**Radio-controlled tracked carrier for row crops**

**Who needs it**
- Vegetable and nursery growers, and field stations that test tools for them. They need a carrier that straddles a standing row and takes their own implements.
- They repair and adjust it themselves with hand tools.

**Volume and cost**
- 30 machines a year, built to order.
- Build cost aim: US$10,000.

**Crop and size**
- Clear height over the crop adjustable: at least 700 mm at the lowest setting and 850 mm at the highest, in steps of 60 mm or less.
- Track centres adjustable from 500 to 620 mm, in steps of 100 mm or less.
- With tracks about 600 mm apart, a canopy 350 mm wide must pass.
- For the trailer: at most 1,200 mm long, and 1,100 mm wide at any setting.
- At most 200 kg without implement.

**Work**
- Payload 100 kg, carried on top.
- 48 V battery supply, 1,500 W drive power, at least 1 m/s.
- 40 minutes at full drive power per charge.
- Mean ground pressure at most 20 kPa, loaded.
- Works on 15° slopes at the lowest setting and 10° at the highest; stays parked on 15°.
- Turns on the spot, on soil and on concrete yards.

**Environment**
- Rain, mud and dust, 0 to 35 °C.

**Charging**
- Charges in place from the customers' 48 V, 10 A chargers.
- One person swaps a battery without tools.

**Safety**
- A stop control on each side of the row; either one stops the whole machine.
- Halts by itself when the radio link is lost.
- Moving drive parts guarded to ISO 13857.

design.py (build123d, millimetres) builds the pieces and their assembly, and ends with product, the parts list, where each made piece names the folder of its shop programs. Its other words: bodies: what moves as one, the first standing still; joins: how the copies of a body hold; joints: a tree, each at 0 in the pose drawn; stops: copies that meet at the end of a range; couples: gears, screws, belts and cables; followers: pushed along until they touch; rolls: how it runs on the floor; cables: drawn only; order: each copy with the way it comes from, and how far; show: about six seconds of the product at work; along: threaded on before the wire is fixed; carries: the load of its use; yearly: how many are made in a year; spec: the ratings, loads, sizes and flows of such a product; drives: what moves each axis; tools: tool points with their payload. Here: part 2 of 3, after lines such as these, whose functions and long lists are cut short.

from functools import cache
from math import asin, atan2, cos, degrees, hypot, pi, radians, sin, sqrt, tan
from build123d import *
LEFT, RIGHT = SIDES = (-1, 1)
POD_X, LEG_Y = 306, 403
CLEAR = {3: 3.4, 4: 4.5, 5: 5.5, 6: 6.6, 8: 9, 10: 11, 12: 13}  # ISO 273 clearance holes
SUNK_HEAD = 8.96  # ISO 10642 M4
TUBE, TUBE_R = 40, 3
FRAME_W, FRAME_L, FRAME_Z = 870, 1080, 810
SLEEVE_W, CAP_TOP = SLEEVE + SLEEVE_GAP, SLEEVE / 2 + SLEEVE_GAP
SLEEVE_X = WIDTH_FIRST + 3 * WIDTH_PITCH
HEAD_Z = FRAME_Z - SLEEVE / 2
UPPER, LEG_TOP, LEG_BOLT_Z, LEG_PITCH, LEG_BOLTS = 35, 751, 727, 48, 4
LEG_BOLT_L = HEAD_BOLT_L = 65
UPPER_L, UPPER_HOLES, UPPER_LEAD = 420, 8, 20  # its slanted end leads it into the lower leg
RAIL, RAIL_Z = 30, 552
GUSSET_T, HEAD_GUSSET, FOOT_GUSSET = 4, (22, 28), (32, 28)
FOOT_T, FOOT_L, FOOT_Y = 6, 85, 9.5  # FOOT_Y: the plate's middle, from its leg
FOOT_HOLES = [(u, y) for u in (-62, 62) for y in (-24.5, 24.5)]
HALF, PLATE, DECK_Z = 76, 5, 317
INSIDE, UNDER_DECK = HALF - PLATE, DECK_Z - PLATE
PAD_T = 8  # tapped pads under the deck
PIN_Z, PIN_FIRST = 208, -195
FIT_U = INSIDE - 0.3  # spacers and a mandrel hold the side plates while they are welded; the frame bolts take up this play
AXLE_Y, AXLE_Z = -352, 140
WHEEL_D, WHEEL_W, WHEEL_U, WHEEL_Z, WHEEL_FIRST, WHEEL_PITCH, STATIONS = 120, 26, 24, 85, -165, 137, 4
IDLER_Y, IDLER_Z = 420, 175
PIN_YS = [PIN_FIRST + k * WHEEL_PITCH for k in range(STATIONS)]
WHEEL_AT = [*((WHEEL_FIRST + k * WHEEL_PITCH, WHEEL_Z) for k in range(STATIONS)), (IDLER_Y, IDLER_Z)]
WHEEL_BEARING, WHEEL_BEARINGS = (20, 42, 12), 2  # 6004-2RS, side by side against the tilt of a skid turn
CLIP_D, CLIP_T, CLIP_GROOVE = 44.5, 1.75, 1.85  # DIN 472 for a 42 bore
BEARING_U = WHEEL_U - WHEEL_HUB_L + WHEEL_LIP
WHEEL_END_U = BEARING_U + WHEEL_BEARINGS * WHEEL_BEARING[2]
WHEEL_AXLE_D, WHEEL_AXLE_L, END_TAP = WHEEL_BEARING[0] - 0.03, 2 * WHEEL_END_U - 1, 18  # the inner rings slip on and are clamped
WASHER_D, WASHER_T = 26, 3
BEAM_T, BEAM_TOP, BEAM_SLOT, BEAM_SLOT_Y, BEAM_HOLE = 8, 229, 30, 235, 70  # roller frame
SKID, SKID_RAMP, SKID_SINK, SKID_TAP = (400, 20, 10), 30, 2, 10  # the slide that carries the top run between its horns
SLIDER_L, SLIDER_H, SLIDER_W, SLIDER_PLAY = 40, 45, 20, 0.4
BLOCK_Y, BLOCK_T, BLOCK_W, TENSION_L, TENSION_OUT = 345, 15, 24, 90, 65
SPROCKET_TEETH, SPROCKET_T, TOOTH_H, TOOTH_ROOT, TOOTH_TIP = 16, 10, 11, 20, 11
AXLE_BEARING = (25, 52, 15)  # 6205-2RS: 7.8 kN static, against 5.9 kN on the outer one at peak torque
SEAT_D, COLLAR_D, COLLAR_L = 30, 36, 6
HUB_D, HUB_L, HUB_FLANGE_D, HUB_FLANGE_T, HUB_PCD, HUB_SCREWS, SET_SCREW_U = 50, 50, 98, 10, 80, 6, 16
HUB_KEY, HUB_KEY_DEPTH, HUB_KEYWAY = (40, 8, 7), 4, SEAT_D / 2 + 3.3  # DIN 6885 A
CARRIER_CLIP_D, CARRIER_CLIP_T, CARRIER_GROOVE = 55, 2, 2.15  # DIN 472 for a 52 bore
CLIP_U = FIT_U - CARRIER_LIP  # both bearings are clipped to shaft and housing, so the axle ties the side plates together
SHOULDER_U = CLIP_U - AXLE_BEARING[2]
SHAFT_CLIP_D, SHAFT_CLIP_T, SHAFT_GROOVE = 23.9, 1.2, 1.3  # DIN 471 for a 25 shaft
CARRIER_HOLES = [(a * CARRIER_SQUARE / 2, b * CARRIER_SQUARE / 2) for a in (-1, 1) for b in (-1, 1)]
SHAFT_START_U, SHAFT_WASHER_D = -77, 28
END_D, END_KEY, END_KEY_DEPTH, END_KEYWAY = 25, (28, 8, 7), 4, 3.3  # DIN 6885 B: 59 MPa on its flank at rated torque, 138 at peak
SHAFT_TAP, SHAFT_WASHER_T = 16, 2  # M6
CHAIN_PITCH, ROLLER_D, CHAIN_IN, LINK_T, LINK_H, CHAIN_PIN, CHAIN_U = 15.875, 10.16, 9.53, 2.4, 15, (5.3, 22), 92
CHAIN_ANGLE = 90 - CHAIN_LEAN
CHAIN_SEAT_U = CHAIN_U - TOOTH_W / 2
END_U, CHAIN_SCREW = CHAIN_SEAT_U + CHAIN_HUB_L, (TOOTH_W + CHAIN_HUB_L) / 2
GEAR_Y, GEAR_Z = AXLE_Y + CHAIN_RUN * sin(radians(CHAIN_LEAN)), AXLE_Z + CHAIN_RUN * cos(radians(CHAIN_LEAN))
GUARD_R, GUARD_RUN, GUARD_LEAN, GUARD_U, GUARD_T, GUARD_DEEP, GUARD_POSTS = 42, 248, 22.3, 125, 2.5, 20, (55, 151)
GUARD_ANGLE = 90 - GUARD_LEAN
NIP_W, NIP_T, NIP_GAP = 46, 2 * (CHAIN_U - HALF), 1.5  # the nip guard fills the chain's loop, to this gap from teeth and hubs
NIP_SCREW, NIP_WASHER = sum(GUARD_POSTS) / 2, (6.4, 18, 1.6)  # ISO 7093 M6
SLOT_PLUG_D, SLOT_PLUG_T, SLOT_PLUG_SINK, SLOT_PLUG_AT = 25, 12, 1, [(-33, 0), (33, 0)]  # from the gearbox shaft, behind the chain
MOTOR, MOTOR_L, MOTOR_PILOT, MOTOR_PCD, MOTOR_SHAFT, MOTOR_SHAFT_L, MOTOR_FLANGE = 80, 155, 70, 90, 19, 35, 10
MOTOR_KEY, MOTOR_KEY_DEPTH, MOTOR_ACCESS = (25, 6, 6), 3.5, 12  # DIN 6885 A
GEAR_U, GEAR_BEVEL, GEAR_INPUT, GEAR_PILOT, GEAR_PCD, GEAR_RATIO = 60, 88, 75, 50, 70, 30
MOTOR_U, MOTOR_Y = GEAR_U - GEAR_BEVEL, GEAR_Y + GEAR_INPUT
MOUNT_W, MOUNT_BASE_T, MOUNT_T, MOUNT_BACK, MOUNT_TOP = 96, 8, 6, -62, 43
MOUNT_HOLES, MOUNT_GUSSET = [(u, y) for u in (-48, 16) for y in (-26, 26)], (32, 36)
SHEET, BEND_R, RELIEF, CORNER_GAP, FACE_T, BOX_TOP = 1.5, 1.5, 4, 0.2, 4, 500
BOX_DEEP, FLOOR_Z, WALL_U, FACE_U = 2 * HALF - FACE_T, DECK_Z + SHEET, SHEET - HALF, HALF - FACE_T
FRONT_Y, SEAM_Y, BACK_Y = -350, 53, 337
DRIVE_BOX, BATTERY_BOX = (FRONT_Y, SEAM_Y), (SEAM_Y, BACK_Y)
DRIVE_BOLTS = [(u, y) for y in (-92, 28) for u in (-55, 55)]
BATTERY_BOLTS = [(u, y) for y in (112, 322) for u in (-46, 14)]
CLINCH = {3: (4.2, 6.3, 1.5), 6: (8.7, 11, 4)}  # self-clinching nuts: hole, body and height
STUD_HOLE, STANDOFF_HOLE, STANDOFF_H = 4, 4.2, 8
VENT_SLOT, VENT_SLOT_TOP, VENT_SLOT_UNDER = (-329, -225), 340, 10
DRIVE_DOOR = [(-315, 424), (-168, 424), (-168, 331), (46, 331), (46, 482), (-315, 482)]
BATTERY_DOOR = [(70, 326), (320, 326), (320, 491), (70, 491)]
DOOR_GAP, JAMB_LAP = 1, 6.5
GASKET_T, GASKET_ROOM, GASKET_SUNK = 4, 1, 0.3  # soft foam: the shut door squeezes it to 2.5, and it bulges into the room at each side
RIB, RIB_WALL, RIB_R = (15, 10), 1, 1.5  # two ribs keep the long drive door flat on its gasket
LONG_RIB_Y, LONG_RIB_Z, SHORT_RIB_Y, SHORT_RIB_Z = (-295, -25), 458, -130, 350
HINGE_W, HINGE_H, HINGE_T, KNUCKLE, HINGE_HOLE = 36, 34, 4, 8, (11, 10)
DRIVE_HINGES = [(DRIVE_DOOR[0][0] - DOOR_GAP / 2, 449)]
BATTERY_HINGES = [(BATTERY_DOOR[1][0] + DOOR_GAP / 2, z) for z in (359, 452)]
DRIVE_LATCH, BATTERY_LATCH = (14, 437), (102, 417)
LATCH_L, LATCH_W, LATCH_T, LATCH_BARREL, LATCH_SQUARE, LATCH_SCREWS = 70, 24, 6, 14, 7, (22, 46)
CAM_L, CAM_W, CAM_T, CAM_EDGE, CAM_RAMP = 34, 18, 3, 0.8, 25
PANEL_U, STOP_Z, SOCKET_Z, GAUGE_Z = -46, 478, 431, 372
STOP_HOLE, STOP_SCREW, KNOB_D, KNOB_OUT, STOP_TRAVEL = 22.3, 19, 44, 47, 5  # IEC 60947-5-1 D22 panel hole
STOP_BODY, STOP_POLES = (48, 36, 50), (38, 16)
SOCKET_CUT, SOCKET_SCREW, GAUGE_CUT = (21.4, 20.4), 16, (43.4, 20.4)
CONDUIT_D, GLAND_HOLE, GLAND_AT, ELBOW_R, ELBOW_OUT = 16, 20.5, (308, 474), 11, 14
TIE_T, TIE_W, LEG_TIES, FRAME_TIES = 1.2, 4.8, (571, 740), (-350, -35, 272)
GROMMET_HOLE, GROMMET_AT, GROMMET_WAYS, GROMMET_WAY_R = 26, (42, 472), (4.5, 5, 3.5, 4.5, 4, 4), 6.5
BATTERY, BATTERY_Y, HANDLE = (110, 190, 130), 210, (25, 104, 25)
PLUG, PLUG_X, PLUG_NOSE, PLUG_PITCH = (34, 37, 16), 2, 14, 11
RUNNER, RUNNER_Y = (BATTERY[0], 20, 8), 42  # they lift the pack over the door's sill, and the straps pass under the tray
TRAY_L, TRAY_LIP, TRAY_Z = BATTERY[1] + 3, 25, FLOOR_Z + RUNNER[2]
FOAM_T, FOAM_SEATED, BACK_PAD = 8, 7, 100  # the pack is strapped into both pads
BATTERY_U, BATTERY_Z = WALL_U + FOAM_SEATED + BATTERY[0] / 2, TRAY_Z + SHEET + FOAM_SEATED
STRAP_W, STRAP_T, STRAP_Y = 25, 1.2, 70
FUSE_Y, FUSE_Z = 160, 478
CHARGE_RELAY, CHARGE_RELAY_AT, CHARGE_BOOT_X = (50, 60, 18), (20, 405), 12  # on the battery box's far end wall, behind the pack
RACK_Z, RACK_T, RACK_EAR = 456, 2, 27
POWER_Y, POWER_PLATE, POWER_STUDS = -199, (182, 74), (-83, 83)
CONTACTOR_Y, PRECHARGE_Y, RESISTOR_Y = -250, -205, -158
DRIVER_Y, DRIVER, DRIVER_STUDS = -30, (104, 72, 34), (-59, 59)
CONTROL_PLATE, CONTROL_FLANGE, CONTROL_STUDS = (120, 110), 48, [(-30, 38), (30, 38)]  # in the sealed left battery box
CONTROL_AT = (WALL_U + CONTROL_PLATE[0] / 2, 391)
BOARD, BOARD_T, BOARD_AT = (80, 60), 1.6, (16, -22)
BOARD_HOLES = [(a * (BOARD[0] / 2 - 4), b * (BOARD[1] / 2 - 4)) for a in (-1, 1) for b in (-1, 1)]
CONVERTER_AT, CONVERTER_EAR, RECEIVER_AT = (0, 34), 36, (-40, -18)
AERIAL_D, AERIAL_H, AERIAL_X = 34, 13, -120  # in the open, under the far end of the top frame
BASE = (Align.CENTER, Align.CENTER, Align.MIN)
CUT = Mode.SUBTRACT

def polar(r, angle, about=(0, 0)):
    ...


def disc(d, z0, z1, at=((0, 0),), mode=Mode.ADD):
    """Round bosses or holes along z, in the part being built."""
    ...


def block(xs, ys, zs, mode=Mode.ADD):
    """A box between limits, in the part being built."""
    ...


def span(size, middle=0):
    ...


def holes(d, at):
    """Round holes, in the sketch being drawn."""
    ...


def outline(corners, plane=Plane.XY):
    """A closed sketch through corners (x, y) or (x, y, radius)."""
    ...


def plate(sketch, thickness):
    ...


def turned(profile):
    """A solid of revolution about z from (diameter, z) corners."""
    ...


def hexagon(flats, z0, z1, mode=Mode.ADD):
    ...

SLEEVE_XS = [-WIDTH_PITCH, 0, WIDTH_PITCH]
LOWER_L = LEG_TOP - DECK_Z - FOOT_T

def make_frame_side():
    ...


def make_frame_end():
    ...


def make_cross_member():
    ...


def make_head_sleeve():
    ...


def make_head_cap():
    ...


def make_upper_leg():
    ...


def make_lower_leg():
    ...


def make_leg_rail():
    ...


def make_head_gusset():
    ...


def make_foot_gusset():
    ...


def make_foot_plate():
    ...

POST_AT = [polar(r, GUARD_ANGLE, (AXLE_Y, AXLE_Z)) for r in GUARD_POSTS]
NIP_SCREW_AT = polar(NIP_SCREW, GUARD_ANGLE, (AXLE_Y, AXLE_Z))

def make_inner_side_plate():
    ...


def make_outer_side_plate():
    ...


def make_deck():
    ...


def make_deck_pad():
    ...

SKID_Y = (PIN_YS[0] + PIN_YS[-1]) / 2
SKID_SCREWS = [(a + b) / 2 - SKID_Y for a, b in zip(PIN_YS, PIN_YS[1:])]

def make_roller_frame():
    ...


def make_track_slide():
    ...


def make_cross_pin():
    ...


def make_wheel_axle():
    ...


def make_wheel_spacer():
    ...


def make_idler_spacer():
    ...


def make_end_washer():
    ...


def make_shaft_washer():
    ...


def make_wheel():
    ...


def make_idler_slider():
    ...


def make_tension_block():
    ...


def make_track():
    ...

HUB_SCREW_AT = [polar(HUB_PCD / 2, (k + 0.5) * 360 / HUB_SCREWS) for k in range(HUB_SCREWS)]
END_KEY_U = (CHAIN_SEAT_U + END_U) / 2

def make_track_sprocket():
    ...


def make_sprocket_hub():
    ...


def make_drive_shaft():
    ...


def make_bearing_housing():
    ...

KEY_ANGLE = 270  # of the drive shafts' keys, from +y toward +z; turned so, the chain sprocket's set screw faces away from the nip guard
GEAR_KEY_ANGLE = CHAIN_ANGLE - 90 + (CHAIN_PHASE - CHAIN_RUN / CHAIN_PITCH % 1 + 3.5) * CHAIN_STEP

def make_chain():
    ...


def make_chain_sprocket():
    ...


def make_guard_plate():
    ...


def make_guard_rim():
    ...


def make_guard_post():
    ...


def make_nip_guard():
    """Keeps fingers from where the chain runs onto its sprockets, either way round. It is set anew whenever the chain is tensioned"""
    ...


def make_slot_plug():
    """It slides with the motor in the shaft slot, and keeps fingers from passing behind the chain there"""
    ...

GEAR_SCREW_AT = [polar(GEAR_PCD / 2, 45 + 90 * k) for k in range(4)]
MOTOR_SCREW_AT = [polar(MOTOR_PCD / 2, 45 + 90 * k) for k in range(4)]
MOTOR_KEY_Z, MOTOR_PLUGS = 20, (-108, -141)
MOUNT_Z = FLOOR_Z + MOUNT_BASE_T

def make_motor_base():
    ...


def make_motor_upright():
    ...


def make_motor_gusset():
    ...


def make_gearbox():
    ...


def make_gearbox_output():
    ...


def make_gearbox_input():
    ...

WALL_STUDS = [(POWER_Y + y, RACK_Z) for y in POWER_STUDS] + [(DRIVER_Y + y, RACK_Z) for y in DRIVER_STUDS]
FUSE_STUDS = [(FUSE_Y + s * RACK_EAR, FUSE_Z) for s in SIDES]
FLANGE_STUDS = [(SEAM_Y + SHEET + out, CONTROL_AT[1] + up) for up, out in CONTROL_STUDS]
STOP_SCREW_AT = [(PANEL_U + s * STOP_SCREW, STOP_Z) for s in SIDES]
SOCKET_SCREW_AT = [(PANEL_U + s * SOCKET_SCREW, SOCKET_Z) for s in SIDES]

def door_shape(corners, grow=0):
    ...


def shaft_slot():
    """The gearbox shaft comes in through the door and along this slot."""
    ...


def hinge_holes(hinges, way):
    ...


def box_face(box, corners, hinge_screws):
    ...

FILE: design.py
@cache
def make_drive_face():
    with BuildSketch() as shape:
        add(box_face(DRIVE_BOX, DRIVE_DOOR, hinge_holes(DRIVE_HINGES, -1)))
        add(shaft_slot(), mode=CUT)
        with Locations((sum(VENT_SLOT) / 2, DECK_Z)):
            Rectangle(VENT_SLOT[1] - VENT_SLOT[0], 2 * (VENT_SLOT_TOP - DECK_Z), mode=CUT)
    return plate(shape.sketch, FACE_T)


@cache
def make_battery_face():
    return plate(box_face(BATTERY_BOX, BATTERY_DOOR, hinge_holes(BATTERY_HINGES, 1)), FACE_T)


def door_border(box, corners, outer, inner, thickness):
    """A strip round the inside of a doorway, between two offsets of the door's edge"""
    with BuildSketch() as shape:
        add(door_shape(corners, outer))
        add(door_shape(corners, inner), mode=CUT)
        with Locations((sum(box) / 2, (DECK_Z + BOX_TOP) / 2)):
            Rectangle(box[1] - box[0] - 2 * SHEET - 1, BOX_TOP - DECK_Z - 2 * SHEET - 1, mode=Mode.INTERSECT)
        add(shaft_slot(), mode=CUT)
    return plate(shape.sketch, thickness)


@cache
def make_drive_jamb():
    return door_border(DRIVE_BOX, DRIVE_DOOR, JAMB_LAP, -JAMB_LAP, SHEET)


@cache
def make_battery_jamb():
    return door_border(BATTERY_BOX, BATTERY_DOOR, JAMB_LAP, -JAMB_LAP, SHEET)


@cache
def make_drive_gasket():
    return door_border(DRIVE_BOX, DRIVE_DOOR, -GASKET_ROOM, GASKET_ROOM - JAMB_LAP, GASKET_T)


@cache
def make_battery_gasket():
    return door_border(BATTERY_BOX, BATTERY_DOOR, -GASKET_ROOM, GASKET_ROOM - JAMB_LAP, GASKET_T)


def door(corners, hinge_screws, latch):
    with BuildSketch() as shape:
        add(door_shape(corners))
        holes(CLEAR[4], hinge_screws + [(latch[0], latch[1] - z) for z in LATCH_SCREWS])
        holes(LATCH_BARREL + 0.4, [latch])
    return plate(shape.sketch, SHEET)


@cache
def make_drive_door():
    return door(DRIVE_DOOR, hinge_holes(DRIVE_HINGES, 1), DRIVE_LATCH)


@cache
def make_battery_door():
    return door(BATTERY_DOOR, hinge_holes(BATTERY_HINGES, -1), BATTERY_LATCH)


LONG_RIB_L, SHORT_RIB_L = LONG_RIB_Y[1] - LONG_RIB_Y[0], LONG_RIB_Z - RIB[0] / 2 - SHORT_RIB_Z


def door_rib(length):
    """A small tube along x, about its middle"""
    with BuildPart() as rib:
        with BuildSketch(Plane.YZ):
            RectangleRounded(*RIB, RIB_R)
            RectangleRounded(RIB[0] - 2 * RIB_WALL, RIB[1] - 2 * RIB_WALL, RIB_R - RIB_WALL, mode=CUT)
        extrude(amount=length / 2, both=True)
    return rib.part


@cache
def make_long_door_rib():
    return door_rib(LONG_RIB_L)


@cache
def make_short_door_rib():
    return door_rib(SHORT_RIB_L)


def cam_shape():
    with BuildSketch() as shape:
        with Locations((CAM_L / 2 - CAM_W / 4, 0)):
            RectangleRounded(CAM_L + CAM_W / 2, CAM_W, 2)
        Rectangle(LATCH_SQUARE + 0.2, LATCH_SQUARE + 0.2, mode=CUT)
    return shape.sketch


@cache
def make_latch_cam():
    with BuildPart() as cam:
        extrude(cam_shape(), CAM_T)
        for plane, s, edge in ((Plane.YZ, -1, CAM_W / 2), (Plane.YZ, 1, CAM_W / 2), (Plane.XZ, 1, CAM_L)):  # ramps that draw the door onto its gasket
            ramp = [(s * edge, CAM_EDGE), (s * edge, CAM_T), (s * (edge - (CAM_T - CAM_EDGE) / tan(radians(CAM_RAMP))), CAM_T)]
            extrude(outline(ramp, plane), 2 * CAM_L, both=True, mode=CUT)
    return cam.part


def hinge_leaf(knuckles, others):
    """It lies on z = 0 toward +x; the pin runs along y."""
    barrel = Plane.XZ.shift_origin((0, 0, HINGE_T))
    with BuildPart() as leaf:
        with BuildSketch():
            with Locations((HINGE_W / 4 + 0.25, 0)):
                RectangleRounded(HINGE_W / 2 - 0.5, HINGE_H, 2)
            holes(CLEAR[4], [(HINGE_HOLE[0], s * HINGE_HOLE[1]) for s in SIDES])
        extrude(amount=HINGE_T)
        for a, b in others:
            block(span(KNUCKLE + 1), (a - 0.1, b + 0.1), (0, KNUCKLE), CUT)
        with Locations(barrel):
            for a, b in knuckles:
                disc(KNUCKLE, a, b)
    return leaf.part, barrel


OUTER_KNUCKLES, MIDDLE_KNUCKLE = [(-HINGE_H / 2, -7), (7, HINGE_H / 2)], [(-6.9, 6.9)]


@cache
def make_fixed_hinge_leaf():
    leaf, barrel = hinge_leaf(OUTER_KNUCKLES, MIDDLE_KNUCKLE)
    with BuildPart() as part:
        add(leaf)
        with Locations(barrel):
            disc(4, *span(HINGE_H))
    return part.part


@cache
def make_door_hinge_leaf():
    leaf, barrel = hinge_leaf(MIDDLE_KNUCKLE, OUTER_KNUCKLES)
    with BuildPart() as part:
        add(leaf)
        with Locations(barrel):
            disc(4.1, *span(HINGE_H), mode=CUT)
    return part.part


CAM_DEEP = FACE_T + SHEET  # from the door's outer face to the back of the jamb


@cache
def make_latch_body():
    with BuildPart() as body:  # +x points down the door
        with BuildSketch():
            with Locations((LATCH_L / 2 - 13, 0)):
                RectangleRounded(LATCH_L, LATCH_W, 10)
        extrude(amount=LATCH_T)
        fillet(body.edges().group_by(Axis.Z)[-1], 2)
        disc(LATCH_BARREL, 0.2 - CAM_DEEP, 0)
        disc(12, LATCH_T, LATCH_T + 2, [(LATCH_SCREWS[1] - 4, 0)])  # key cover
        disc(10.1, -CAM_DEEP, LATCH_T, mode=CUT)
        disc(4, 0, LATCH_T - 0.8, [(x, 0) for x in LATCH_SCREWS], CUT)
    return body.part


@cache
def make_latch_lever():
    with BuildPart() as lever:
        with BuildSketch(Plane.XY.offset(LATCH_T)):
            with Locations((13, 0)):
                SlotOverall(41, 15)
        extrude(amount=3.5)
        fillet(lever.edges().group_by(Axis.Z)[-1], 1.2)
        disc(10, -CAM_DEEP, LATCH_T)
        block(span(LATCH_SQUARE), span(LATCH_SQUARE), (0.2 - CAM_DEEP - CAM_T, -CAM_DEEP))
        disc(4, -CAM_DEEP - CAM_T, 2, mode=CUT)
    return lever.part


# ---------------------------------------------------------------- battery and its fixings
@cache
def make_tray_runner():
    with BuildPart() as bar:
        Box(*RUNNER, align=BASE)
    return bar.part


@cache
def make_battery_tray():
    a, r = TRAY_L / 2, BEND_R + SHEET
    with BuildPart() as tray:
        section = [(-a - SHEET, TRAY_LIP), (-a - SHEET, 0, r), (a + SHEET, 0, r), (a + SHEET, TRAY_LIP), (a, TRAY_LIP), (a, SHEET, BEND_R), (-a, SHEET, BEND_R), (-a, TRAY_LIP)]
        extrude(outline(section, Plane.YZ), BATTERY[0] / 2, both=True)
    return tray.part


@cache
def make_battery_pad():
    with BuildSketch() as shape:
        Rectangle(BATTERY[0] - 4, BATTERY[1] - 4)
    return plate(shape.sketch, FOAM_T)


@cache
def make_back_pad():
    with BuildSketch() as shape:
        Rectangle(BACK_PAD, BACK_PAD)
    return plate(shape.sketch, FOAM_T)


@cache
def make_battery_strap():
    front, under, top = BATTERY[0] / 2, TRAY_Z - BATTERY_Z, BATTERY[2]
    loop = outline([(-front, under), (front, under), (front, top, 4), (-front, top, 4)])
    with BuildPart() as strap:  # round the pack and its tray, with the buckle toward the door
        with BuildSketch():
            offset(loop, STRAP_T)
            add(loop, mode=CUT)
        extrude(amount=STRAP_W / 2, both=True)
        block((front + STRAP_T, front + 11), span(36, top - 35), span(STRAP_W + 6))
    return strap.part


@cache
def make_battery():
    (out, long, high), front, half = HANDLE, BATTERY[0] / 2, PLUG[1] / 2
    with BuildPart() as pack:  # +x faces the door
        Box(*BATTERY, align=BASE)
        fillet(pack.edges(), 4)
        with BuildSketch(Plane.XY.offset(BATTERY[2] / 2)):  # pull handle
            for inset, mode in ((0, Mode.ADD), (4, CUT)):
                a, b = front + out - inset, long / 2 - inset
                add(outline([(front, -b), (a, -b, 12 - inset), (a, b, 12 - inset), (front, b)]), mode=mode)
        extrude(amount=high / 2, both=True)
        with Locations((PLUG_X, 0, BATTERY[2] + PLUG[2] / 2)):  # shrouded socket, with a window for each catch
            block((-32, 0), span(PLUG[1]), span(PLUG[2]))
            block((-PLUG_NOSE, 0), (1.9 - half, half - 1.9), span(PLUG[2] - 3.8), CUT)
            block((-12, -6), span(PLUG[1]), span(7), CUT)
            block((-PLUG_NOSE, 0), span(2.8), (PLUG[2] / 2 - 4, PLUG[2] / 2))  # key
    return pack.part


@cache
def make_battery_plug():
    half = PLUG[1] / 2 - 2
    with BuildPart() as plug:  # x = 0 meets the socket's mouth
        block((0, PLUG[0]), span(PLUG[1]), span(PLUG[2] - 1))
        block((-PLUG_NOSE, 0), span(2 * half), span(PLUG[2] - 4))
        block((-PLUG_NOSE, 0), span(3), (PLUG[2] / 2 - 4.1, PLUG[2] / 2), CUT)
        for s in SIDES:  # spring catches
            block((-PLUG_NOSE, 0), (s * (half - 2.5), s * (half - 1)), span(PLUG[2]), CUT)
            extrude(outline([(-6, s * half), (-6, s * (half + 0.7)), (-11, s * half)]), 3, both=True)
    return plug.part


# ---------------------------------------------------------------- electrics; on the wall, x is the pod's y
RACK_STUDS = [(y - POWER_Y, s * RACK_EAR) for y in (CONTACTOR_Y, PRECHARGE_Y, RESISTOR_Y) for s in SIDES]
CONTROL_BOARD_HOLES = [(BOARD_AT[0] + x, BOARD_AT[1] + y) for x, y in BOARD_HOLES]
CONVERTER_STUDS = [(CONVERTER_AT[0] + s * CONVERTER_EAR, CONVERTER_AT[1]) for s in SIDES]
EAR_T = 3


@cache
def make_power_plate():
    with BuildSketch() as shape:
        RectangleRounded(*POWER_PLATE, 4)
        holes(CLEAR[4], [(y, 0) for y in POWER_STUDS])
        holes(STUD_HOLE, RACK_STUDS)
    return plate(shape.sketch, RACK_T)


@cache
def make_control_plate():
    half = CONTROL_PLATE[0] / 2
    with BuildPart() as bracket:  # it lies against the box's end wall; its flange is on the inner wall, where the nuts face the door
        section = [(half, 0), (half, SHEET), (SHEET - half, SHEET, BEND_R), (SHEET - half, CONTROL_FLANGE), (-half, CONTROL_FLANGE), (-half, 0, BEND_R + SHEET)]
        extrude(outline(section, Plane.XZ), CONTROL_PLATE[1] / 2, both=True)
        disc(STUD_HOLE, 0, SHEET, CONVERTER_STUDS, CUT)
        disc(STANDOFF_HOLE, 0, SHEET, CONTROL_BOARD_HOLES, CUT)
        with Locations(Plane.YZ):
            disc(CLEAR[4], -half, SHEET - half, CONTROL_STUDS, CUT)
    return bracket.part


@cache
def make_control_board():
    with BuildSketch() as shape:
        Rectangle(*BOARD)
        holes(3.2, BOARD_HOLES)
    return plate(shape.sketch, BOARD_T)


def eared(wide, high, ears):
    """The mounting flange of a bought unit."""
    with BuildSketch() as shape:
        RectangleRounded(wide, high, 3)
        holes(CLEAR[4], ears)
    return plate(shape.sketch, EAR_T)


RACK_EARS = [(0, s * RACK_EAR) for s in SIDES]


@cache
def make_contactor():
    with BuildPart() as unit:
        add(eared(40, 66, RACK_EARS))
        disc(40, EAR_T, 50)
        disc(8, 50, 58, [(-10, 0), (10, 0)])  # main studs
        disc(6, 50, 54, [(0, -13), (0, 13)])  # coil plugs
        disc(5, 50, 54, [(11, -11), (11, 11)])  # auxiliary contact
    return unit.part


@cache
def make_fuse():
    with BuildPart() as unit:
        add(eared(22, 66, RACK_EARS))
        block(span(20), span(42), (EAR_T, 20))
        disc(8, 20, 26, [(0, -13), (0, 13)])
    return unit.part


@cache
def make_charge_relay():
    wide, high, deep = CHARGE_RELAY
    with BuildPart() as unit:
        block(span(wide), span(high), (0, deep))
        for s in SIDES:  # cable boots
            block(span(8, s * CHARGE_BOOT_X), (high / 2, high / 2 + 4), span(8, deep / 2))
    return unit.part


@cache
def make_precharge_resistor():
    with BuildPart() as unit:
        add(eared(22, 66, RACK_EARS))
        block(span(16), span(42), (EAR_T, 17))
        disc(5, 17, 21, [(0, -13), (0, 13)])
    return unit.part


@cache
def make_brake_resistor():
    with BuildPart() as unit:
        add(eared(46, 66, RACK_EARS))
        block(span(44), span(42), (EAR_T, 22))
        for y in (-18, -10, 10, 18):  # cooling fins
            block(span(44), span(2, y), (22, 26))
        disc(6, 22, 28, [(-15, 0), (15, 0)])
    return unit.part


DRIVER_TERMINALS = {name: 14 * (k - 3) for k, name in enumerate(("resistor", "plus", "minus", "motor", "brake", "encoder", "bus"))}


@cache
def make_driver():
    with BuildPart() as unit:
        add(eared(DRIVER[0] + 26, DRIVER[1], [(y, 0) for y in DRIVER_STUDS]))
        block(span(DRIVER[0]), span(DRIVER[1]), (EAR_T, DRIVER[2]))
        for y in DRIVER_TERMINALS.values():
            block(span(12, y), span(14), (DRIVER[2], DRIVER[2] + 8))
        for z in (-30, -23, -16, 16, 23, 30):  # cooling fins
            block(span(DRIVER[0]), span(2, z), (DRIVER[2], DRIVER[2] + 5))
    return unit.part


@cache
def make_converter():
    with BuildPart() as unit:
        add(eared(2 * CONVERTER_EAR + 12, 34, [(s * CONVERTER_EAR, 0) for s in SIDES]))
        block(span(58), span(34), (EAR_T, 20))
        disc(7, 20, 24, [(-18, 0), (18, 0)])
    return unit.part


@cache
def make_receiver():
    with BuildPart() as unit:
        Box(22, 40, 14, align=BASE)
        fillet(unit.edges().filter_by(Axis.Z), 2)
        block(span(12), span(6, 10), (14, 18))
    return unit.part


@cache
def make_aerial():
    with BuildPart() as puck:
        disc(AERIAL_D, 0, AERIAL_H)
        fillet(puck.edges().sort_by(Axis.Z)[-1], 4)
    return puck.part


# ---------------------------------------------------------------- panel parts; z = 0 is the panel's outer face
@cache
def make_stop_bezel():
    return turned([(12.1, -12), (22, -12), (22, 0), (25, 0), (25, 2), (21, 3), (21, 13), (12.1, 13)])


@cache
def make_stop_knob():
    with BuildPart() as knob:
        revolve(outline([(0, -6), (6, -6), (6, 13 + STOP_TRAVEL), (10.5, 13 + STOP_TRAVEL), (12, 30, 4), (KNOB_D / 2, 35, 2),
                         (KNOB_D / 2, KNOB_OUT - 1.5, 3), (10, KNOB_OUT, 30), (0, KNOB_OUT)], Plane.XZ), Axis.Z)
    return knob.part


@cache
def make_stop_contacts():
    wide, high, deep = STOP_BODY
    with BuildPart() as unit:
        block(span(wide), span(high), (-deep, -SHEET))
        with Locations(Plane.YZ):
            disc(12, wide / 2, wide / 2 + 8, [(0, -z) for z in STOP_POLES])  # main poles, under boots
        disc(7, -deep - 4, -deep, [(-8, 0), (8, 0)])  # auxiliary contact
        disc(22, -13, 0, mode=CUT)
        disc(3, -10, 0, [(s * STOP_SCREW, 0) for s in SIDES], CUT)
    return unit.part


@cache
def make_charging_socket():
    with BuildPart() as socket:
        with BuildSketch():
            add(outline([(-21, 0, 3.5), (-12, -11.5, 2), (12, -11.5, 2), (21, 0, 3.5), (12, 11.5, 2), (-12, 11.5, 2)]))
            with Locations(*[(s * SOCKET_SCREW, 0) for s in SIDES]):
                Circle(4)
            holes(CLEAR[3], [(s * SOCKET_SCREW, 0) for s in SIDES])
        extrude(amount=2.5)
        with BuildSketch(Plane.XY.offset(2.5)):  # flap
            RectangleRounded(24, 21, 3)
        extrude(amount=5)
        block(span(14), (9, 13), (2.5, 6))
        block(span(SOCKET_CUT[0] - 0.4), span(SOCKET_CUT[1] - 0.4), (-22, 0))
    return socket.part


@cache
def make_gauge():
    wide, high = GAUGE_CUT[0] - 0.4, GAUGE_CUT[1] - 0.4
    with BuildPart() as gauge:
        with BuildSketch():
            RectangleRounded(wide + 3.5, high + 3.5, 1.5)
        extrude(amount=2.5)
        block(span(32), span(14), (2, 2.5), CUT)  # window
        block(span(wide), span(high), (-18, 0))
        for s in SIDES:  # spring catches
            block((s * (wide / 2 - 2.5), s * (wide / 2 - 1)), span(high), (-15, -0.2), CUT)
            extrude(outline([(s * wide / 2, -SHEET), (s * (wide / 2 + 0.7), -SHEET), (s * wide / 2, -7)], Plane.XZ), 4, both=True)
    return gauge.part


@cache
def make_gland():
    bore, foot = CONDUIT_D - 2, ELBOW_OUT - ELBOW_R
    with BuildPart() as gland:  # an elbow; the conduit goes in from +x
        with BuildSketch(Plane.XY.offset(foot)):
            Circle(9.5)
            holes(bore, [(0, 0)])
        revolve(axis=Axis((ELBOW_R, 0, foot), (0, 1, 0)), revolution_arc=90)
        with BuildSketch(Plane.YZ.offset(ELBOW_R)):
            with Locations((0, ELBOW_OUT)):
                Circle(10)
            holes(CONDUIT_D + 0.4, [(0, ELBOW_OUT)])
        extrude(amount=10)
        disc(20, -9, 0)
        hexagon(22, 0, foot)
        disc(bore, -9, foot, mode=CUT)
    return gland.part


@cache
def make_gland_nut():
    return nut(20, 24, 5)


@cache
def make_grommet():
    lip, neck, face, groove = GROMMET_HOLE + 4, GROMMET_HOLE + 1, SHEET + 2, SHEET  # its groove takes both boxes' walls
    with BuildPart() as grommet:
        add(turned([(0, -face), (lip, -face), (lip, -groove), (neck, -groove), (neck, groove), (lip, groove), (lip, face), (0, face)]))
        for k, d in enumerate(GROMMET_WAYS):  # pierced to grip each cable
            disc(d, -face, face, [polar(GROMMET_WAY_R, 60 * k)], CUT)
    return grommet.part


@cache
def make_cable_tie():
    half, far = TUBE / 2, TUBE / 2 + CONDUIT_D + 3
    loop = [(-half, -half), (half, -half), (far, -5), (far, 5), (half, half), (-half, half)]
    with BuildSketch() as band:  # round a 40 tube, with the conduit on its +x side
        Polygon(*loop, align=None)
        offset(amount=TIE_T)
        with Locations((-8, half + 2.5)):
            Rectangle(6, 5)
        with Locations((-8, half + 6)):
            Rectangle(TIE_T, 8)
        Polygon(*loop, align=None, mode=CUT)
    return plate(band.sketch, TIE_W)


# ---------------------------------------------------------------- standard parts
HEX_HEAD = {6: (10, 4), 8: (13, 5.3), 10: (16, 6.4), 12: (18, 7.5)}
CAP_HEAD = {5: (8.5, 4), 6: (10, 5), 8: (13, 6)}
BUTTON_HEAD = {3: (5.7, 1.65, 2), 4: (7.6, 2.2, 2.5), 6: (10.5, 3.3, 4), 8: (14, 4.4, 5)}
NUT = {4: (7, 3.2), 8: (13, 6.8), 10: (16, 8.4)}
LOCK_NUT_H = {4: 5, 8: 9.2}

def hex_blank(flats, height):
    edge = flats * 0.06
    with BuildPart() as blank:
        hexagon(flats, 0, height)
        add(turned([(0, 0), (flats, 0), (flats * 1.16, edge), (flats * 1.16, height - edge), (flats, height), (0, height)]), mode=Mode.INTERSECT)
    return blank.part


@cache
def hex_bolt(d, length):
    with BuildPart() as bolt:
        add(hex_blank(*HEX_HEAD[d]))
        disc(d, -length, 0)
    return bolt.part


@cache
def cap_screw(d, length):
    head, key = CAP_HEAD[d]
    with BuildPart() as screw:
        add(turned([(0, -length), (d, -length), (d, 0), (head, 0), (head, 0.9 * d), (head - 0.2 * d, d), (0, d)]))
        hexagon(key, 0.45 * d, d, CUT)
    return screw.part


@cache
def button_screw(d, length):
    head, high, key = BUTTON_HEAD[d]
    with BuildPart() as screw:
        add(turned([(0, -length), (d, -length), (d, 0), (head, 0), (head, 0.15 * high), (0.9 * head, 0.4 * high), (0.7 * head, 0.75 * high), (0.45 * head, high), (0, high)]))
        hexagon(key, 0.4 * high, high, CUT)
    return screw.part


@cache
def sunk_screw(length):
    with BuildPart() as screw:
        add(turned([(0, -length), (4, -length), (4, 2 - SUNK_HEAD / 2), (SUNK_HEAD, 0), (0, 0)]))
        hexagon(2.5, -1.8, 0, CUT)
    return screw.part


@cache
def set_screw(d, length):
    with BuildPart() as screw:
        disc(d, -length, 0)
        hexagon(d / 2, -d / 2, 0, CUT)
    return screw.part


@cache
def nut(d, flats=None, height=None):
    flats, height = NUT.get(d, (flats, height))
    with BuildPart() as part:
        add(hex_blank(flats, height))
        disc(d, 0, height, mode=CUT)
    return part.part


@cache
def lock_nut(d):
    flats, height = NUT[d]
    with BuildPart() as part:
        add(nut(d))
        add(turned([(d, height), (0.94 * flats, height), (0.8 * flats, LOCK_NUT_H[d]), (d, LOCK_NUT_H[d])]))
    return part.part


@cache
def sleeve(bore, d, length):
    return turned([(bore, 0), (d, 0), (d, length), (bore, length)])


@cache
def bearing_ring(size, outer):
    bore, d, width = size
    race = round(bore + 0.32 * (d - bore), 1)
    return sleeve(race + 0.1, d, width) if outer else sleeve(bore, race, width)


@cache
def key(size):
    with BuildSketch() as shape:
        SlotOverall(size[0], size[1])
    return plate(shape.sketch, size[2])


@cache
def make_shaft_key():
    with BuildPart() as bar:
        Box(*END_KEY, align=BASE)
    return bar.part


@cache
def circlip(groove, thickness):
    with BuildSketch() as shape:
        Circle(groove / 2)
        with Locations((1, 0)):
            Circle(groove / 2 - 3.4, mode=CUT)
        with Locations((groove / 2 - 4, -8), (groove / 2 - 4, 8)):
            Circle(2.2)
        with Locations((groove / 2, 0)):
            Rectangle(14, 12, mode=CUT)
    return plate(shape.sketch, thickness)


@cache
def make_shaft_circlip():
    with BuildSketch() as shape:
        with Locations((-0.5, 0)):
            Circle(SHAFT_CLIP_D / 2 + 2.5)
        with Locations((SHAFT_CLIP_D / 2 + 1.2, -5), (SHAFT_CLIP_D / 2 + 1.2, 5)):
            Circle(2.2)
        Circle(SHAFT_CLIP_D / 2, mode=CUT)
        with Locations((SHAFT_CLIP_D / 2, 0)):
            Rectangle(12, 5, mode=CUT)
    return plate(shape.sketch, SHAFT_CLIP_T)


@cache
def clinch_nut(d):
    hole, body, high = CLINCH[d]
    return turned([(d, -0.9), (hole, -0.9), (hole, 0), (body, 0), (body, high), (d, high)])


@cache
def stud(length):
    return turned([(0, 0), (STUD_HOLE, 0), (STUD_HOLE, length), (0, length)])


# ---------------------------------------------------------------- where each copy stands
OUT, IN, FORE, AFT, UP, DOWN = (1, 0, 0), (-1, 0, 0), (0, -1, 0), (0, 1, 0), (0, 0, 1), (0, 0, -1)
ENDS, HANDS = (-1, 1), (-1, 1)  # drive end and far end; inner and outer side of a pod


def point(side, u, y, z):
    return [side * (POD_X + u), y, z]


def way(side, direction, length=1):
    return [side * direction[0] * length, direction[1] * length, direction[2] * length]


def put(side, u, y, z, axis, x=None):
    """A piece in a pod, its z along axis. x: where its x points, or that as an angle from +y toward +z."""
    if not isinstance(x, tuple):
        x = (0, *polar(1, x or 0)) if axis[0] else OUT
    return Location(Plane(point(side, u, y, z), way(side, x), way(side, axis)))


def upright(side, u0, u1, y=0, z=0):
    """A flat piece drawn in (y, z), between two values of u."""
    return Location(Plane((min(side * (POD_X + u0), side * (POD_X + u1)), y, z), (0, 1, 0), (1, 0, 0)))


def level(side, u, y, z, thickness):
    """A flat piece drawn in (u, y); the left pod has it turned over."""
    return put(side, u, y, z if side == RIGHT else z + thickness, UP if side == RIGHT else DOWN)


def across(hand):
    return (hand, 0, 0)


def on_control_plate(x, y, z=0):
    return put(LEFT, CONTROL_AT[0] + x, SEAM_Y + SHEET + z, CONTROL_AT[1] + y, AFT)


def pod_places(s):
    """Every copy that each side has."""
    feet = [(u, end * LEG_Y + FOOT_Y + y) for end in ENDS for u, y in FOOT_HOLES]
    leg_bolts = [(end, LEG_BOLT_Z - k * LEG_PITCH) for end in ENDS for k in range(LEG_BOLTS)]
    head_bolts = [(SLEEVE_X - POD_X + x, end) for end in ENDS for x in SLEEVE_XS]
    wheels = [(hand, y, z) for y, z in WHEEL_AT for hand in HANDS]
    hinges = [(y, z, FORE) for y, z in DRIVE_HINGES] + [(y, z, AFT) for y, z in BATTERY_HINGES]
    door_screws = hinge_holes(DRIVE_HINGES, 1) + hinge_holes(BATTERY_HINGES, -1)
    wall_screws = hinge_holes(DRIVE_HINGES, -1) + hinge_holes(BATTERY_HINGES, 1)
    latches, box_bolts = [DRIVE_LATCH, BATTERY_LATCH], DRIVE_BOLTS + BATTERY_BOLTS
    shafts = [(AXLE_Y, AXLE_Z, KEY_ANGLE), (GEAR_Y, GEAR_Z, GEAR_KEY_ANGLE)]
    rack_u, cam_u, rib_u = WALL_U + RACK_T, HALF - CAM_DEEP - CAM_T, HALF - SHEET - RIB[1] / 2
    ends = [(SHAFT_START_U, AXLE_Y, AXLE_Z, -1)] + [(END_U, y, z, 1) for y, z, _ in shafts]
    wheel_bearings = [put(s, hand * (BEARING_U + k * WHEEL_BEARING[2]), y, z, across(hand)) for hand, y, z in wheels for k in range(WHEEL_BEARINGS)]
    key_floor, gasket = END_D / 2 - END_KEY_DEPTH, upright(s, FACE_U - GASKET_SUNK, FACE_U - GASKET_SUNK + GASKET_T)
    shell = Location(Plane(point(s, -HALF, 0, 0), (0, 1, 0), (1, 0, 0)))
    hand_name = "Left" if s == LEFT else "Right"
    return {
        "Frame side": [Location(Plane((s * (FRAME_W - TUBE) / 2, 0, FRAME_Z), (0, 1, 0), (0, 0, s)))],
        "Frame end": [Location((0, s * (FRAME_L - TUBE) / 2, FRAME_Z), (0, 0, 90 + 90 * s))],
        "Cross member": [Location((0, s * LEG_Y, FRAME_Z))],
        "Head sleeve": [Location((s * SLEEVE_X, end * LEG_Y, FRAME_Z)) for end in ENDS],
        "Head cap": [Location((s * SLEEVE_X, end * LEG_Y, FRAME_Z), (180, 0, 0)) for end in ENDS],
        "Upper leg": [put(s, 0, end * LEG_Y, HEAD_Z - UPPER_L / 2, OUT, UP) for end in ENDS],
        "Head gusset": [put(s, -UPPER / 2, end * LEG_Y + s * GUSSET_T / 2, HEAD_Z, (0, -s, 0), IN) for end in ENDS],
        "Lower leg": [put(s, 0, end * LEG_Y, LEG_TOP - LOWER_L / 2, OUT, UP) for end in ENDS],
        "Leg rail": [Location(Plane(point(s, 0, 0, RAIL_Z), (0, 1, 0), (-1, 0, 0)))],
        "Foot plate": [put(s, 0, end * LEG_Y + FOOT_Y, DECK_Z, UP, across(s)) for end in ENDS],
        "Foot gusset": [put(s, hand * TUBE / 2, end * LEG_Y + s * hand * GUSSET_T / 2, DECK_Z + FOOT_T, (0, -s * hand, 0), across(hand)) for end in ENDS for hand in HANDS],
        "Foot screw": [put(s, u, y, DECK_Z + FOOT_T, UP) for u, y in feet],
        "Leg bolt": [put(s, 0, end * (LEG_Y + TUBE / 2), z, (0, end, 0)) for end, z in leg_bolts],
        "Leg nut": [put(s, 0, end * (LEG_Y - TUBE / 2), z, (0, -end, 0)) for end, z in leg_bolts],
        "Head bolt": [put(s, u, end * (LEG_Y + SLEEVE_W / 2), FRAME_Z, (0, end, 0)) for u, end in head_bolts],
        "Head nut": [put(s, u, end * (LEG_Y - SLEEVE_W / 2), FRAME_Z, (0, -end, 0)) for u, end in head_bolts],
        "Deck": [level(s, 0, 0, UNDER_DECK, PLATE)],
        "Deck pad": [put(s, 0, end * LEG_Y + FOOT_Y, UNDER_DECK - PAD_T, UP, across(s)) for end in ENDS],
        "Inner side plate": [upright(s, -HALF, -INSIDE)],
        "Outer side plate": [upright(s, INSIDE, HALF)],
        "Roller frame": [upright(s, *span(BEAM_T))],
        "Track slide": [put(s, 0, SKID_Y, BEAM_TOP, UP, AFT)],
        "Slide screw": [put(s, 0, SKID_Y + y, BEAM_TOP + SKID[2] - SKID_SINK, UP) for y in SKID_SCREWS],
        "Cross pin": [put(s, -FIT_U, y, PIN_Z, OUT) for y in PIN_YS],
        "Frame bolt": [put(s, hand * HALF, y, PIN_Z, across(hand)) for hand in HANDS for y in PIN_YS],
        "Tension block": [put(s, 0, BLOCK_Y, IDLER_Z, AFT)],
        "Tension bolt": [put(s, 0, IDLER_Y - SLIDER_L / 2 - TENSION_L, IDLER_Z, FORE)],
        "Tension nut": [put(s, 0, BLOCK_Y, IDLER_Z, FORE)],
        "Idler slider": [put(s, 0, IDLER_Y, IDLER_Z, OUT)],
        "Wheel axle": [put(s, -WHEEL_AXLE_L / 2, y, z, OUT) for y, z in WHEEL_AT],
        "Wheel spacer": [put(s, hand * BEAM_T / 2, y, z, across(hand)) for hand, y, z in wheels[:-2]],
        "Idler spacer": [put(s, hand * SLIDER_W / 2, y, z, across(hand)) for hand, y, z in wheels[-2:]],
        "Wheel": [put(s, hand * WHEEL_U, y, z, across(hand)) for hand, y, z in wheels],
        "Wheel bearing inner": wheel_bearings,
        "Wheel bearing outer": wheel_bearings,
        "Circlip": [put(s, hand * WHEEL_END_U, y, z, across(hand), 90) for hand, y, z in wheels],
        "End washer": [put(s, hand * WHEEL_END_U, y, z, across(hand)) for hand, y, z in wheels],
        "End screw": [put(s, hand * (WHEEL_END_U + WASHER_T), y, z, across(hand)) for hand, y, z in wheels],
        "Track": [upright(s, 0, 0)],
        "Drive shaft": [put(s, 0, AXLE_Y, AXLE_Z, OUT, KEY_ANGLE)],
        "Sprocket hub": [put(s, 0, AXLE_Y, AXLE_Z, OUT, KEY_ANGLE)],
        "Track sprocket": [put(s, -SPROCKET_T / 2, AXLE_Y, AXLE_Z, OUT, KEY_ANGLE)],
        "Sprocket screw": [put(s, SPROCKET_T / 2, AXLE_Y + b, AXLE_Z + a, OUT) for a, b in HUB_SCREW_AT],
        "Hub key": [put(s, 0, AXLE_Y, AXLE_Z - SEAT_D / 2 + HUB_KEY_DEPTH, DOWN)],
        "Hub set screw": [put(s, SET_SCREW_U, AXLE_Y, AXLE_Z - SEAT_D / 2 + HUB_KEY_DEPTH - HUB_KEY[2] - 8, DOWN)],
        "Bearing housing": [put(s, hand * FIT_U, AXLE_Y, AXLE_Z, across(-hand)) for hand in HANDS],
        "Axle bearing inner": [put(s, hand * SHOULDER_U, AXLE_Y, AXLE_Z, across(hand)) for hand in HANDS],
        "Axle bearing outer": [put(s, hand * SHOULDER_U, AXLE_Y, AXLE_Z, across(hand)) for hand in HANDS],
        "Housing circlip": [put(s, hand * SHOULDER_U, AXLE_Y, AXLE_Z, across(-hand), 90) for hand in HANDS],
        "Shaft circlip": [put(s, hand * CLIP_U, AXLE_Y, AXLE_Z, across(hand), 90) for hand in HANDS],
        "Housing screw": [put(s, hand * HALF, AXLE_Y + a, AXLE_Z + b, across(hand)) for hand in HANDS for a, b in CARRIER_HOLES],
        "Chain sprocket": [put(s, CHAIN_SEAT_U, y, z, OUT, angle) for y, z, angle in shafts],
        "Shaft key": [put(s, END_KEY_U, *polar(key_floor, angle, (y, z)), (0, *polar(1, angle))) for y, z, angle in shafts],
        "Chain set screw": [put(s, CHAIN_SEAT_U + CHAIN_SCREW, *polar(key_floor + END_KEY[2] + 8, angle, (y, z)), (0, *polar(1, angle))) for y, z, angle in shafts],
        "Shaft washer": [put(s, u, y, z, across(hand)) for u, y, z, hand in ends],
        "Shaft screw": [put(s, u + hand * SHAFT_WASHER_T, y, z, across(hand)) for u, y, z, hand in ends],
        "Chain": [upright(s, CHAIN_U, CHAIN_U, AXLE_Y, AXLE_Z)],
        "Guard plate": [put(s, GUARD_U - GUARD_T, AXLE_Y, AXLE_Z, OUT, GUARD_ANGLE)],
        "Guard rim": [put(s, GUARD_U - GUARD_DEEP, AXLE_Y, AXLE_Z, OUT, GUARD_ANGLE)],
        "Guard post": [put(s, INSIDE, y, z, OUT) for y, z in POST_AT],
        "Guard screw": [put(s, GUARD_U, y, z, OUT) for y, z in POST_AT],
        "Nip guard": [upright(s, CHAIN_U, CHAIN_U, AXLE_Y, AXLE_Z) * Rot(Z=CHAIN_ANGLE)],
        "Nip guard washer": [put(s, HALF + NIP_T, *NIP_SCREW_AT, OUT)],
        "Nip guard screw": [put(s, HALF + NIP_T + NIP_WASHER[2], *NIP_SCREW_AT, OUT)],
        "Slot plug": [put(s, GEAR_U + MOUNT_T, GEAR_Y + y, GEAR_Z + z, OUT) for y, z in SLOT_PLUG_AT],
        "Slot plug screw": [put(s, GEAR_U + MOUNT_T + SLOT_PLUG_T - SLOT_PLUG_SINK, GEAR_Y + y, GEAR_Z + z, OUT) for y, z in SLOT_PLUG_AT],
        "Motor base": [put(s, 0, GEAR_Y, FLOOR_Z, UP)],
        "Motor upright": [upright(s, GEAR_U, GEAR_U + MOUNT_T, GEAR_Y, GEAR_Z)],
        "Motor gusset": [put(s, GEAR_U, GEAR_Y + end * (MOUNT_W / 2 - 3) - s * GUSSET_T / 2, MOUNT_Z, (0, s, 0), IN) for end in ENDS],
        "Mount bolt": [put(s, u, GEAR_Y + y, UNDER_DECK - 1.6, DOWN) for u, y in MOUNT_HOLES],
        "Mount washer": [put(s, u, GEAR_Y + y, UNDER_DECK, DOWN) for u, y in MOUNT_HOLES],
        "Gearbox": [put(s, GEAR_U, GEAR_Y, GEAR_Z, OUT)],
        "Gearbox output": [put(s, GEAR_U, GEAR_Y, GEAR_Z, OUT, GEAR_KEY_ANGLE)],
        "Gearbox input": [put(s, MOTOR_U, MOTOR_Y, GEAR_Z, FORE, UP)],
        "Gearbox screw": [put(s, GEAR_U + MOUNT_T, GEAR_Y + a, GEAR_Z + b, OUT) for a, b in GEAR_SCREW_AT],
        "Motor": [put(s, MOTOR_U, MOTOR_Y, GEAR_Z, FORE)],
        "Motor rotor": [put(s, MOTOR_U, MOTOR_Y, GEAR_Z, FORE, UP)],
        "Motor key": [put(s, MOTOR_U, MOTOR_Y - MOTOR_KEY_Z, GEAR_Z + MOTOR_SHAFT / 2 - MOTOR_KEY_DEPTH, UP, AFT)],
        "Motor screw": [put(s, MOTOR_U + a, MOTOR_Y + MOTOR_FLANGE, GEAR_Z + b, AFT) for a, b in MOTOR_SCREW_AT],
        f"{hand_name} drive box": [shell],
        f"{hand_name} battery box": [shell],
        "Drive face": [upright(s, FACE_U, HALF)],
        "Battery face": [upright(s, FACE_U, HALF)],
        "Drive jamb": [upright(s, FACE_U - SHEET, FACE_U)],
        "Battery jamb": [upright(s, FACE_U - SHEET, FACE_U)],
        "Drive gasket": [gasket],
        "Battery gasket": [gasket],
        "Drive door": [upright(s, HALF - SHEET, HALF)],
        "Long door rib": [put(s, rib_u, sum(LONG_RIB_Y) / 2, LONG_RIB_Z, OUT)],
        "Short door rib": [put(s, rib_u, SHORT_RIB_Y, SHORT_RIB_Z + SHORT_RIB_L / 2, OUT, UP)],
        "Battery door": [upright(s, HALF - SHEET, HALF)],
        "Clinch nut": [put(s, u, y, FLOOR_Z, UP) for u, y in box_bolts],
        "Box bolt": [put(s, u, y, UNDER_DECK, DOWN) for u, y in box_bolts],
        "Fixed hinge leaf": [put(s, HALF, y, z, OUT, wall) for y, z, wall in hinges],
        "Door hinge leaf": [put(s, HALF, y, z, OUT, (0, -wall[1], 0)) for y, z, wall in hinges],
        "Hinge screw": [put(s, HALF + HINGE_T, y, z, OUT) for y, z in door_screws + wall_screws],
        "Hinge nut": [put(s, HALF - SHEET, y, z, IN, 90) for y, z in door_screws],
        "Latch body": [put(s, HALF, y, z, OUT, DOWN) for y, z in latches],
        "Latch lever": [put(s, HALF, y, z, OUT, DOWN) for y, z in latches],
        "Latch screw": [put(s, HALF - SHEET, y, z - drop, IN) for y, z in latches for drop in LATCH_SCREWS],
        "Latch cam": [put(s, cam_u, y, z, OUT, tip) for (y, z), tip in zip(latches, (AFT, FORE))],
        "Cam washer": [put(s, cam_u, y, z, IN) for y, z in latches],
        "Cam screw": [put(s, cam_u - 0.8, y, z, IN) for y, z in latches],
        "Tray runner": [put(s, BATTERY_U, BATTERY_Y + end * RUNNER_Y, FLOOR_Z, UP) for end in ENDS],
        "Battery tray": [put(s, BATTERY_U, BATTERY_Y, TRAY_Z, UP)],
        "Battery pad": [put(s, BATTERY_U, BATTERY_Y, TRAY_Z + SHEET, UP)],
        "Back pad": [upright(s, WALL_U, WALL_U + FOAM_T, BATTERY_Y, BATTERY_Z + BATTERY[2] / 2)],
        "Battery": [put(s, BATTERY_U, BATTERY_Y, BATTERY_Z, UP)],
        "Battery strap": [put(s, BATTERY_U, BATTERY_Y + end * STRAP_Y, BATTERY_Z, (0, -s, 0)) for end in ENDS],
        "Battery plug": [put(s, BATTERY_U + PLUG_X, BATTERY_Y, BATTERY_Z + BATTERY[2] + PLUG[2] / 2, UP)],
        "Box stud": [put(s, -HALF, y, z, OUT) for y, z in WALL_STUDS + FUSE_STUDS],
        "Box nut": [put(s, WALL_U + t, y, z, OUT) for (y, z), t in zip(WALL_STUDS + FUSE_STUDS, [RACK_T] * 2 + [EAR_T] * 4)],
        "Power plate": [put(s, WALL_U, POWER_Y, RACK_Z, OUT)],
        "Rack stud": [put(s, WALL_U, POWER_Y + y, RACK_Z + z, OUT) for y, z in RACK_STUDS],
        "Rack nut": [put(s, rack_u + EAR_T, POWER_Y + y, RACK_Z + z, OUT) for y, z in RACK_STUDS],
        "Contactor": [put(s, rack_u, CONTACTOR_Y, RACK_Z, OUT)],
        "Precharge resistor": [put(s, rack_u, PRECHARGE_Y, RACK_Z, OUT)],
        "Brake resistor": [put(s, rack_u, RESISTOR_Y, RACK_Z, OUT)],
        "Fuse": [put(s, WALL_U, FUSE_Y, FUSE_Z, OUT, UP)],
        "Charge relay": [put(s, CHARGE_RELAY_AT[0], BACK_Y - SHEET, CHARGE_RELAY_AT[1], FORE, across(s))],
        "Driver": [put(s, WALL_U, DRIVER_Y, RACK_Z, OUT)],
        "Stop bezel": [put(s, PANEL_U, FRONT_Y, STOP_Z, FORE)],
        "Stop knob": [put(s, PANEL_U, FRONT_Y, STOP_Z, FORE)],
        "Stop contacts": [put(s, PANEL_U, FRONT_Y, STOP_Z, FORE)],
        "Stop screw": [put(s, u, FRONT_Y, z, FORE) for u, z in STOP_SCREW_AT],
        "Charging socket": [put(s, PANEL_U, FRONT_Y, SOCKET_Z, FORE, across(s))],
        "Socket screw": [put(s, u, FRONT_Y - 2.5, z, FORE) for u, z in SOCKET_SCREW_AT],
        "Socket nut": [put(s, u, FRONT_Y + SHEET, z, AFT, UP) for u, z in SOCKET_SCREW_AT],
        "Gauge": [put(s, PANEL_U, FRONT_Y, GAUGE_Z, FORE)],
        "Grommet": [put(s, GROMMET_AT[0], SEAM_Y, GROMMET_AT[1], (0, -s, 0))],
        "Gland": [put(s, -HALF, *GLAND_AT, IN)],
        "Gland nut": [put(s, WALL_U, *GLAND_AT, OUT)],
        "Leg tie": [put(s, 0, LEG_Y, z - TIE_W / 2, UP, IN) for z in LEG_TIES],
    }


PODS = {side: pod_places(side) for side in SIDES}
AT = {name: [p for side in SIDES for p in PODS[side].get(name, [])] for side in SIDES for name in PODS[side]}
AT.update({
    "Frame tie": [Location(Plane((x + TIE_W / 2, (FRAME_L - TUBE) / 2, FRAME_Z), (0, -1, 0), (-1, 0, 0))) for x in FRAME_TIES],
    "Control plate": [on_control_plate(0, 0)],
    "Control stud": [put(LEFT, -HALF, y, z, OUT) for y, z in FLANGE_STUDS] + [on_control_plate(x, y) for x, y in CONVERTER_STUDS],
    "Control nut": [put(LEFT, WALL_U + SHEET, y, z, OUT) for y, z in FLANGE_STUDS] + [on_control_plate(x, y, SHEET + EAR_T) for x, y in CONVERTER_STUDS],
    "Standoff": [on_control_plate(x, y) for x, y in CONTROL_BOARD_HOLES],
    "Control board": [on_control_plate(*BOARD_AT, STANDOFF_H)],
    "Board screw": [on_control_plate(x, y, STANDOFF_H + BOARD_T) for x, y in CONTROL_BOARD_HOLES],
    "Converter": [on_control_plate(*CONVERTER_AT, SHEET)],
    "Receiver": [on_control_plate(*RECEIVER_AT, SHEET)],
    "Aerial": [Location((AERIAL_X, (FRAME_L - TUBE) / 2, FRAME_Z - TUBE / 2), (180, 0, 0))],
})

if __name__ == "__main__":
    assembly = Compound(children=[
        *[p * make_frame_side() for p in AT["Frame side"]],  # Frame side
        *[p * make_frame_end() for p in AT["Frame end"]],  # Frame end
        *[p * make_cross_member() for p in AT["Cross member"]],  # Cross member
        *[p * make_head_sleeve() for p in AT["Head sleeve"]],  # Head sleeve
        *[p * make_head_cap() for p in AT["Head cap"]],  # Head cap
        *[p * make_upper_leg() for p in AT["Upper leg"]],  # Upper leg
        *[p * make_head_gusset() for p in AT["Head gusset"]],  # Head gusset
        *[p * make_lower_leg() for p in AT["Lower leg"]],  # Lower leg
        *[p * make_leg_rail() for p in AT["Leg rail"]],  # Leg rail
        *[p * make_foot_plate() for p in AT["Foot plate"]],  # Foot plate
        *[p * make_foot_gusset() for p in AT["Foot gusset"]],  # Foot gusset
        *[p * button_screw(8, 20) for p in AT["Foot screw"]],  # Foot screw
        *[p * hex_bolt(8, LEG_BOLT_L) for p in AT["Leg bolt"]],  # Leg bolt
        *[p * lock_nut(8) for p in AT["Leg nut"]],  # Leg nut
        *[p * hex_bolt(8, HEAD_BOLT_L) for p in AT["Head bolt"]],  # Head bolt
        *[p * lock_nut(8) for p in AT["Head nut"]],  # Head nut
        *[p * make_deck() for p in AT["Deck"]],  # Deck
        *[p * make_deck_pad() for p in AT["Deck pad"]],  # Deck pad
        *[p * make_inner_side_plate() for p in AT["Inner side plate"]],  # Inner side plate
        *[p * make_outer_side_plate() for p in AT["Outer side plate"]],  # Outer side plate
        *[p * make_roller_frame() for p in AT["Roller frame"]],  # Roller frame
        *[p * make_track_slide() for p in AT["Track slide"]],  # Track slide
        *[p * sunk_screw(16) for p in AT["Slide screw"]],  # Slide screw
        *[p * make_cross_pin() for p in AT["Cross pin"]],  # Cross pin
        *[p * hex_bolt(12, 25) for p in AT["Frame bolt"]],  # Frame bolt
        *[p * make_tension_block() for p in AT["Tension block"]],  # Tension block
        *[p * hex_bolt(10, TENSION_L) for p in AT["Tension bolt"]],  # Tension bolt
        *[p * nut(10) for p in AT["Tension nut"]],  # Tension nut
        *[p * make_idler_slider() for p in AT["Idler slider"]],  # Idler slider
        *[p * make_wheel_axle() for p in AT["Wheel axle"]],  # Wheel axle
        *[p * make_wheel_spacer() for p in AT["Wheel spacer"]],  # Wheel spacer
        *[p * make_idler_spacer() for p in AT["Idler spacer"]],  # Idler spacer
        *[p * make_wheel() for p in AT["Wheel"]],  # Wheel
        *[p * bearing_ring(WHEEL_BEARING, False) for p in AT["Wheel bearing inner"]],  # Wheel bearing inner
        *[p * bearing_ring(WHEEL_BEARING, True) for p in AT["Wheel bearing outer"]],  # Wheel bearing outer
        *[p * circlip(CLIP_D, CLIP_T) for p in AT["Circlip"]],  # Circlip
        *[p * make_end_washer() for p in AT["End washer"]],  # End washer
        *[p * button_screw(8, 16) for p in AT["End screw"]],  # End screw
        *[p * make_track() for p in AT["Track"]],  # Track
        *[p * make_drive_shaft() for p in AT["Drive shaft"]],  # Drive shaft
        *[p * make_sprocket_hub() for p in AT["Sprocket hub"]],  # Sprocket hub
        *[p * make_track_sprocket() for p in AT["Track sprocket"]],  # Track sprocket
        *[p * cap_screw(8, 20) for p in AT["Sprocket screw"]],  # Sprocket screw
        *[p * key(HUB_KEY) for p in AT["Hub key"]],  # Hub key
        *[p * set_screw(8, 8) for p in AT["Hub set screw"]],  # Hub set screw
        *[p * make_bearing_housing() for p in AT["Bearing housing"]],  # Bearing housing
        *[p * bearing_ring(AXLE_BEARING, False) for p in AT["Axle bearing inner"]],  # Axle bearing inner
        *[p * bearing_ring(AXLE_BEARING, True) for p in AT["Axle bearing outer"]],  # Axle bearing outer
        *[p * circlip(CARRIER_CLIP_D, CARRIER_CLIP_T) for p in AT["Housing circlip"]],  # Housing circlip
        *[p * make_shaft_circlip() for p in AT["Shaft circlip"]],  # Shaft circlip
        *[p * button_screw(6, 20) for p in AT["Housing screw"]],  # Housing screw
        *[p * make_chain_sprocket() for p in AT["Chain sprocket"]],  # Chain sprocket
        *[p * make_shaft_key() for p in AT["Shaft key"]],  # Shaft key
        *[p * set_screw(8, 8) for p in AT["Chain set screw"]],  # Chain set screw
        *[p * make_shaft_washer() for p in AT["Shaft washer"]],  # Shaft washer
        *[p * button_screw(6, 16) for p in AT["Shaft screw"]],  # Shaft screw
        *[p * make_chain() for p in AT["Chain"]],  # Chain
        *[p * make_guard_plate() for p in AT["Guard plate"]],  # Guard plate
        *[p * make_guard_rim() for p in AT["Guard rim"]],  # Guard rim
        *[p * make_guard_post() for p in AT["Guard post"]],  # Guard post
        *[p * cap_screw(6, 12) for p in AT["Guard screw"]],  # Guard screw
        *[p * make_nip_guard() for p in AT["Nip guard"]],  # Nip guard
        *[p * sleeve(*NIP_WASHER) for p in AT["Nip guard washer"]],  # Nip guard washer
        *[p * cap_screw(6, 40) for p in AT["Nip guard screw"]],  # Nip guard screw

        *[p * make_slot_plug() for p in AT["Slot plug"]],  # Slot plug
        *[p * sunk_screw(16) for p in AT["Slot plug screw"]],  # Slot plug screw
        *[p * make_motor_base() for p in AT["Motor base"]],  # Motor base
        *[p * make_motor_upright() for p in AT["Motor upright"]],  # Motor upright
        *[p * make_motor_gusset() for p in AT["Motor gusset"]],  # Motor gusset
        *[p * hex_bolt(8, 16) for p in AT["Mount bolt"]],  # Mount bolt
        *[p * sleeve(8.4, 16, 1.6) for p in AT["Mount washer"]],  # Mount washer
        *[p * make_gearbox() for p in AT["Gearbox"]],  # Gearbox
        *[p * make_gearbox_output() for p in AT["Gearbox output"]],  # Gearbox output
        *[p * make_gearbox_input() for p in AT["Gearbox input"]],  # Gearbox input
        *[p * button_screw(6, 16) for p in AT["Gearbox screw"]],  # Gearbox screw
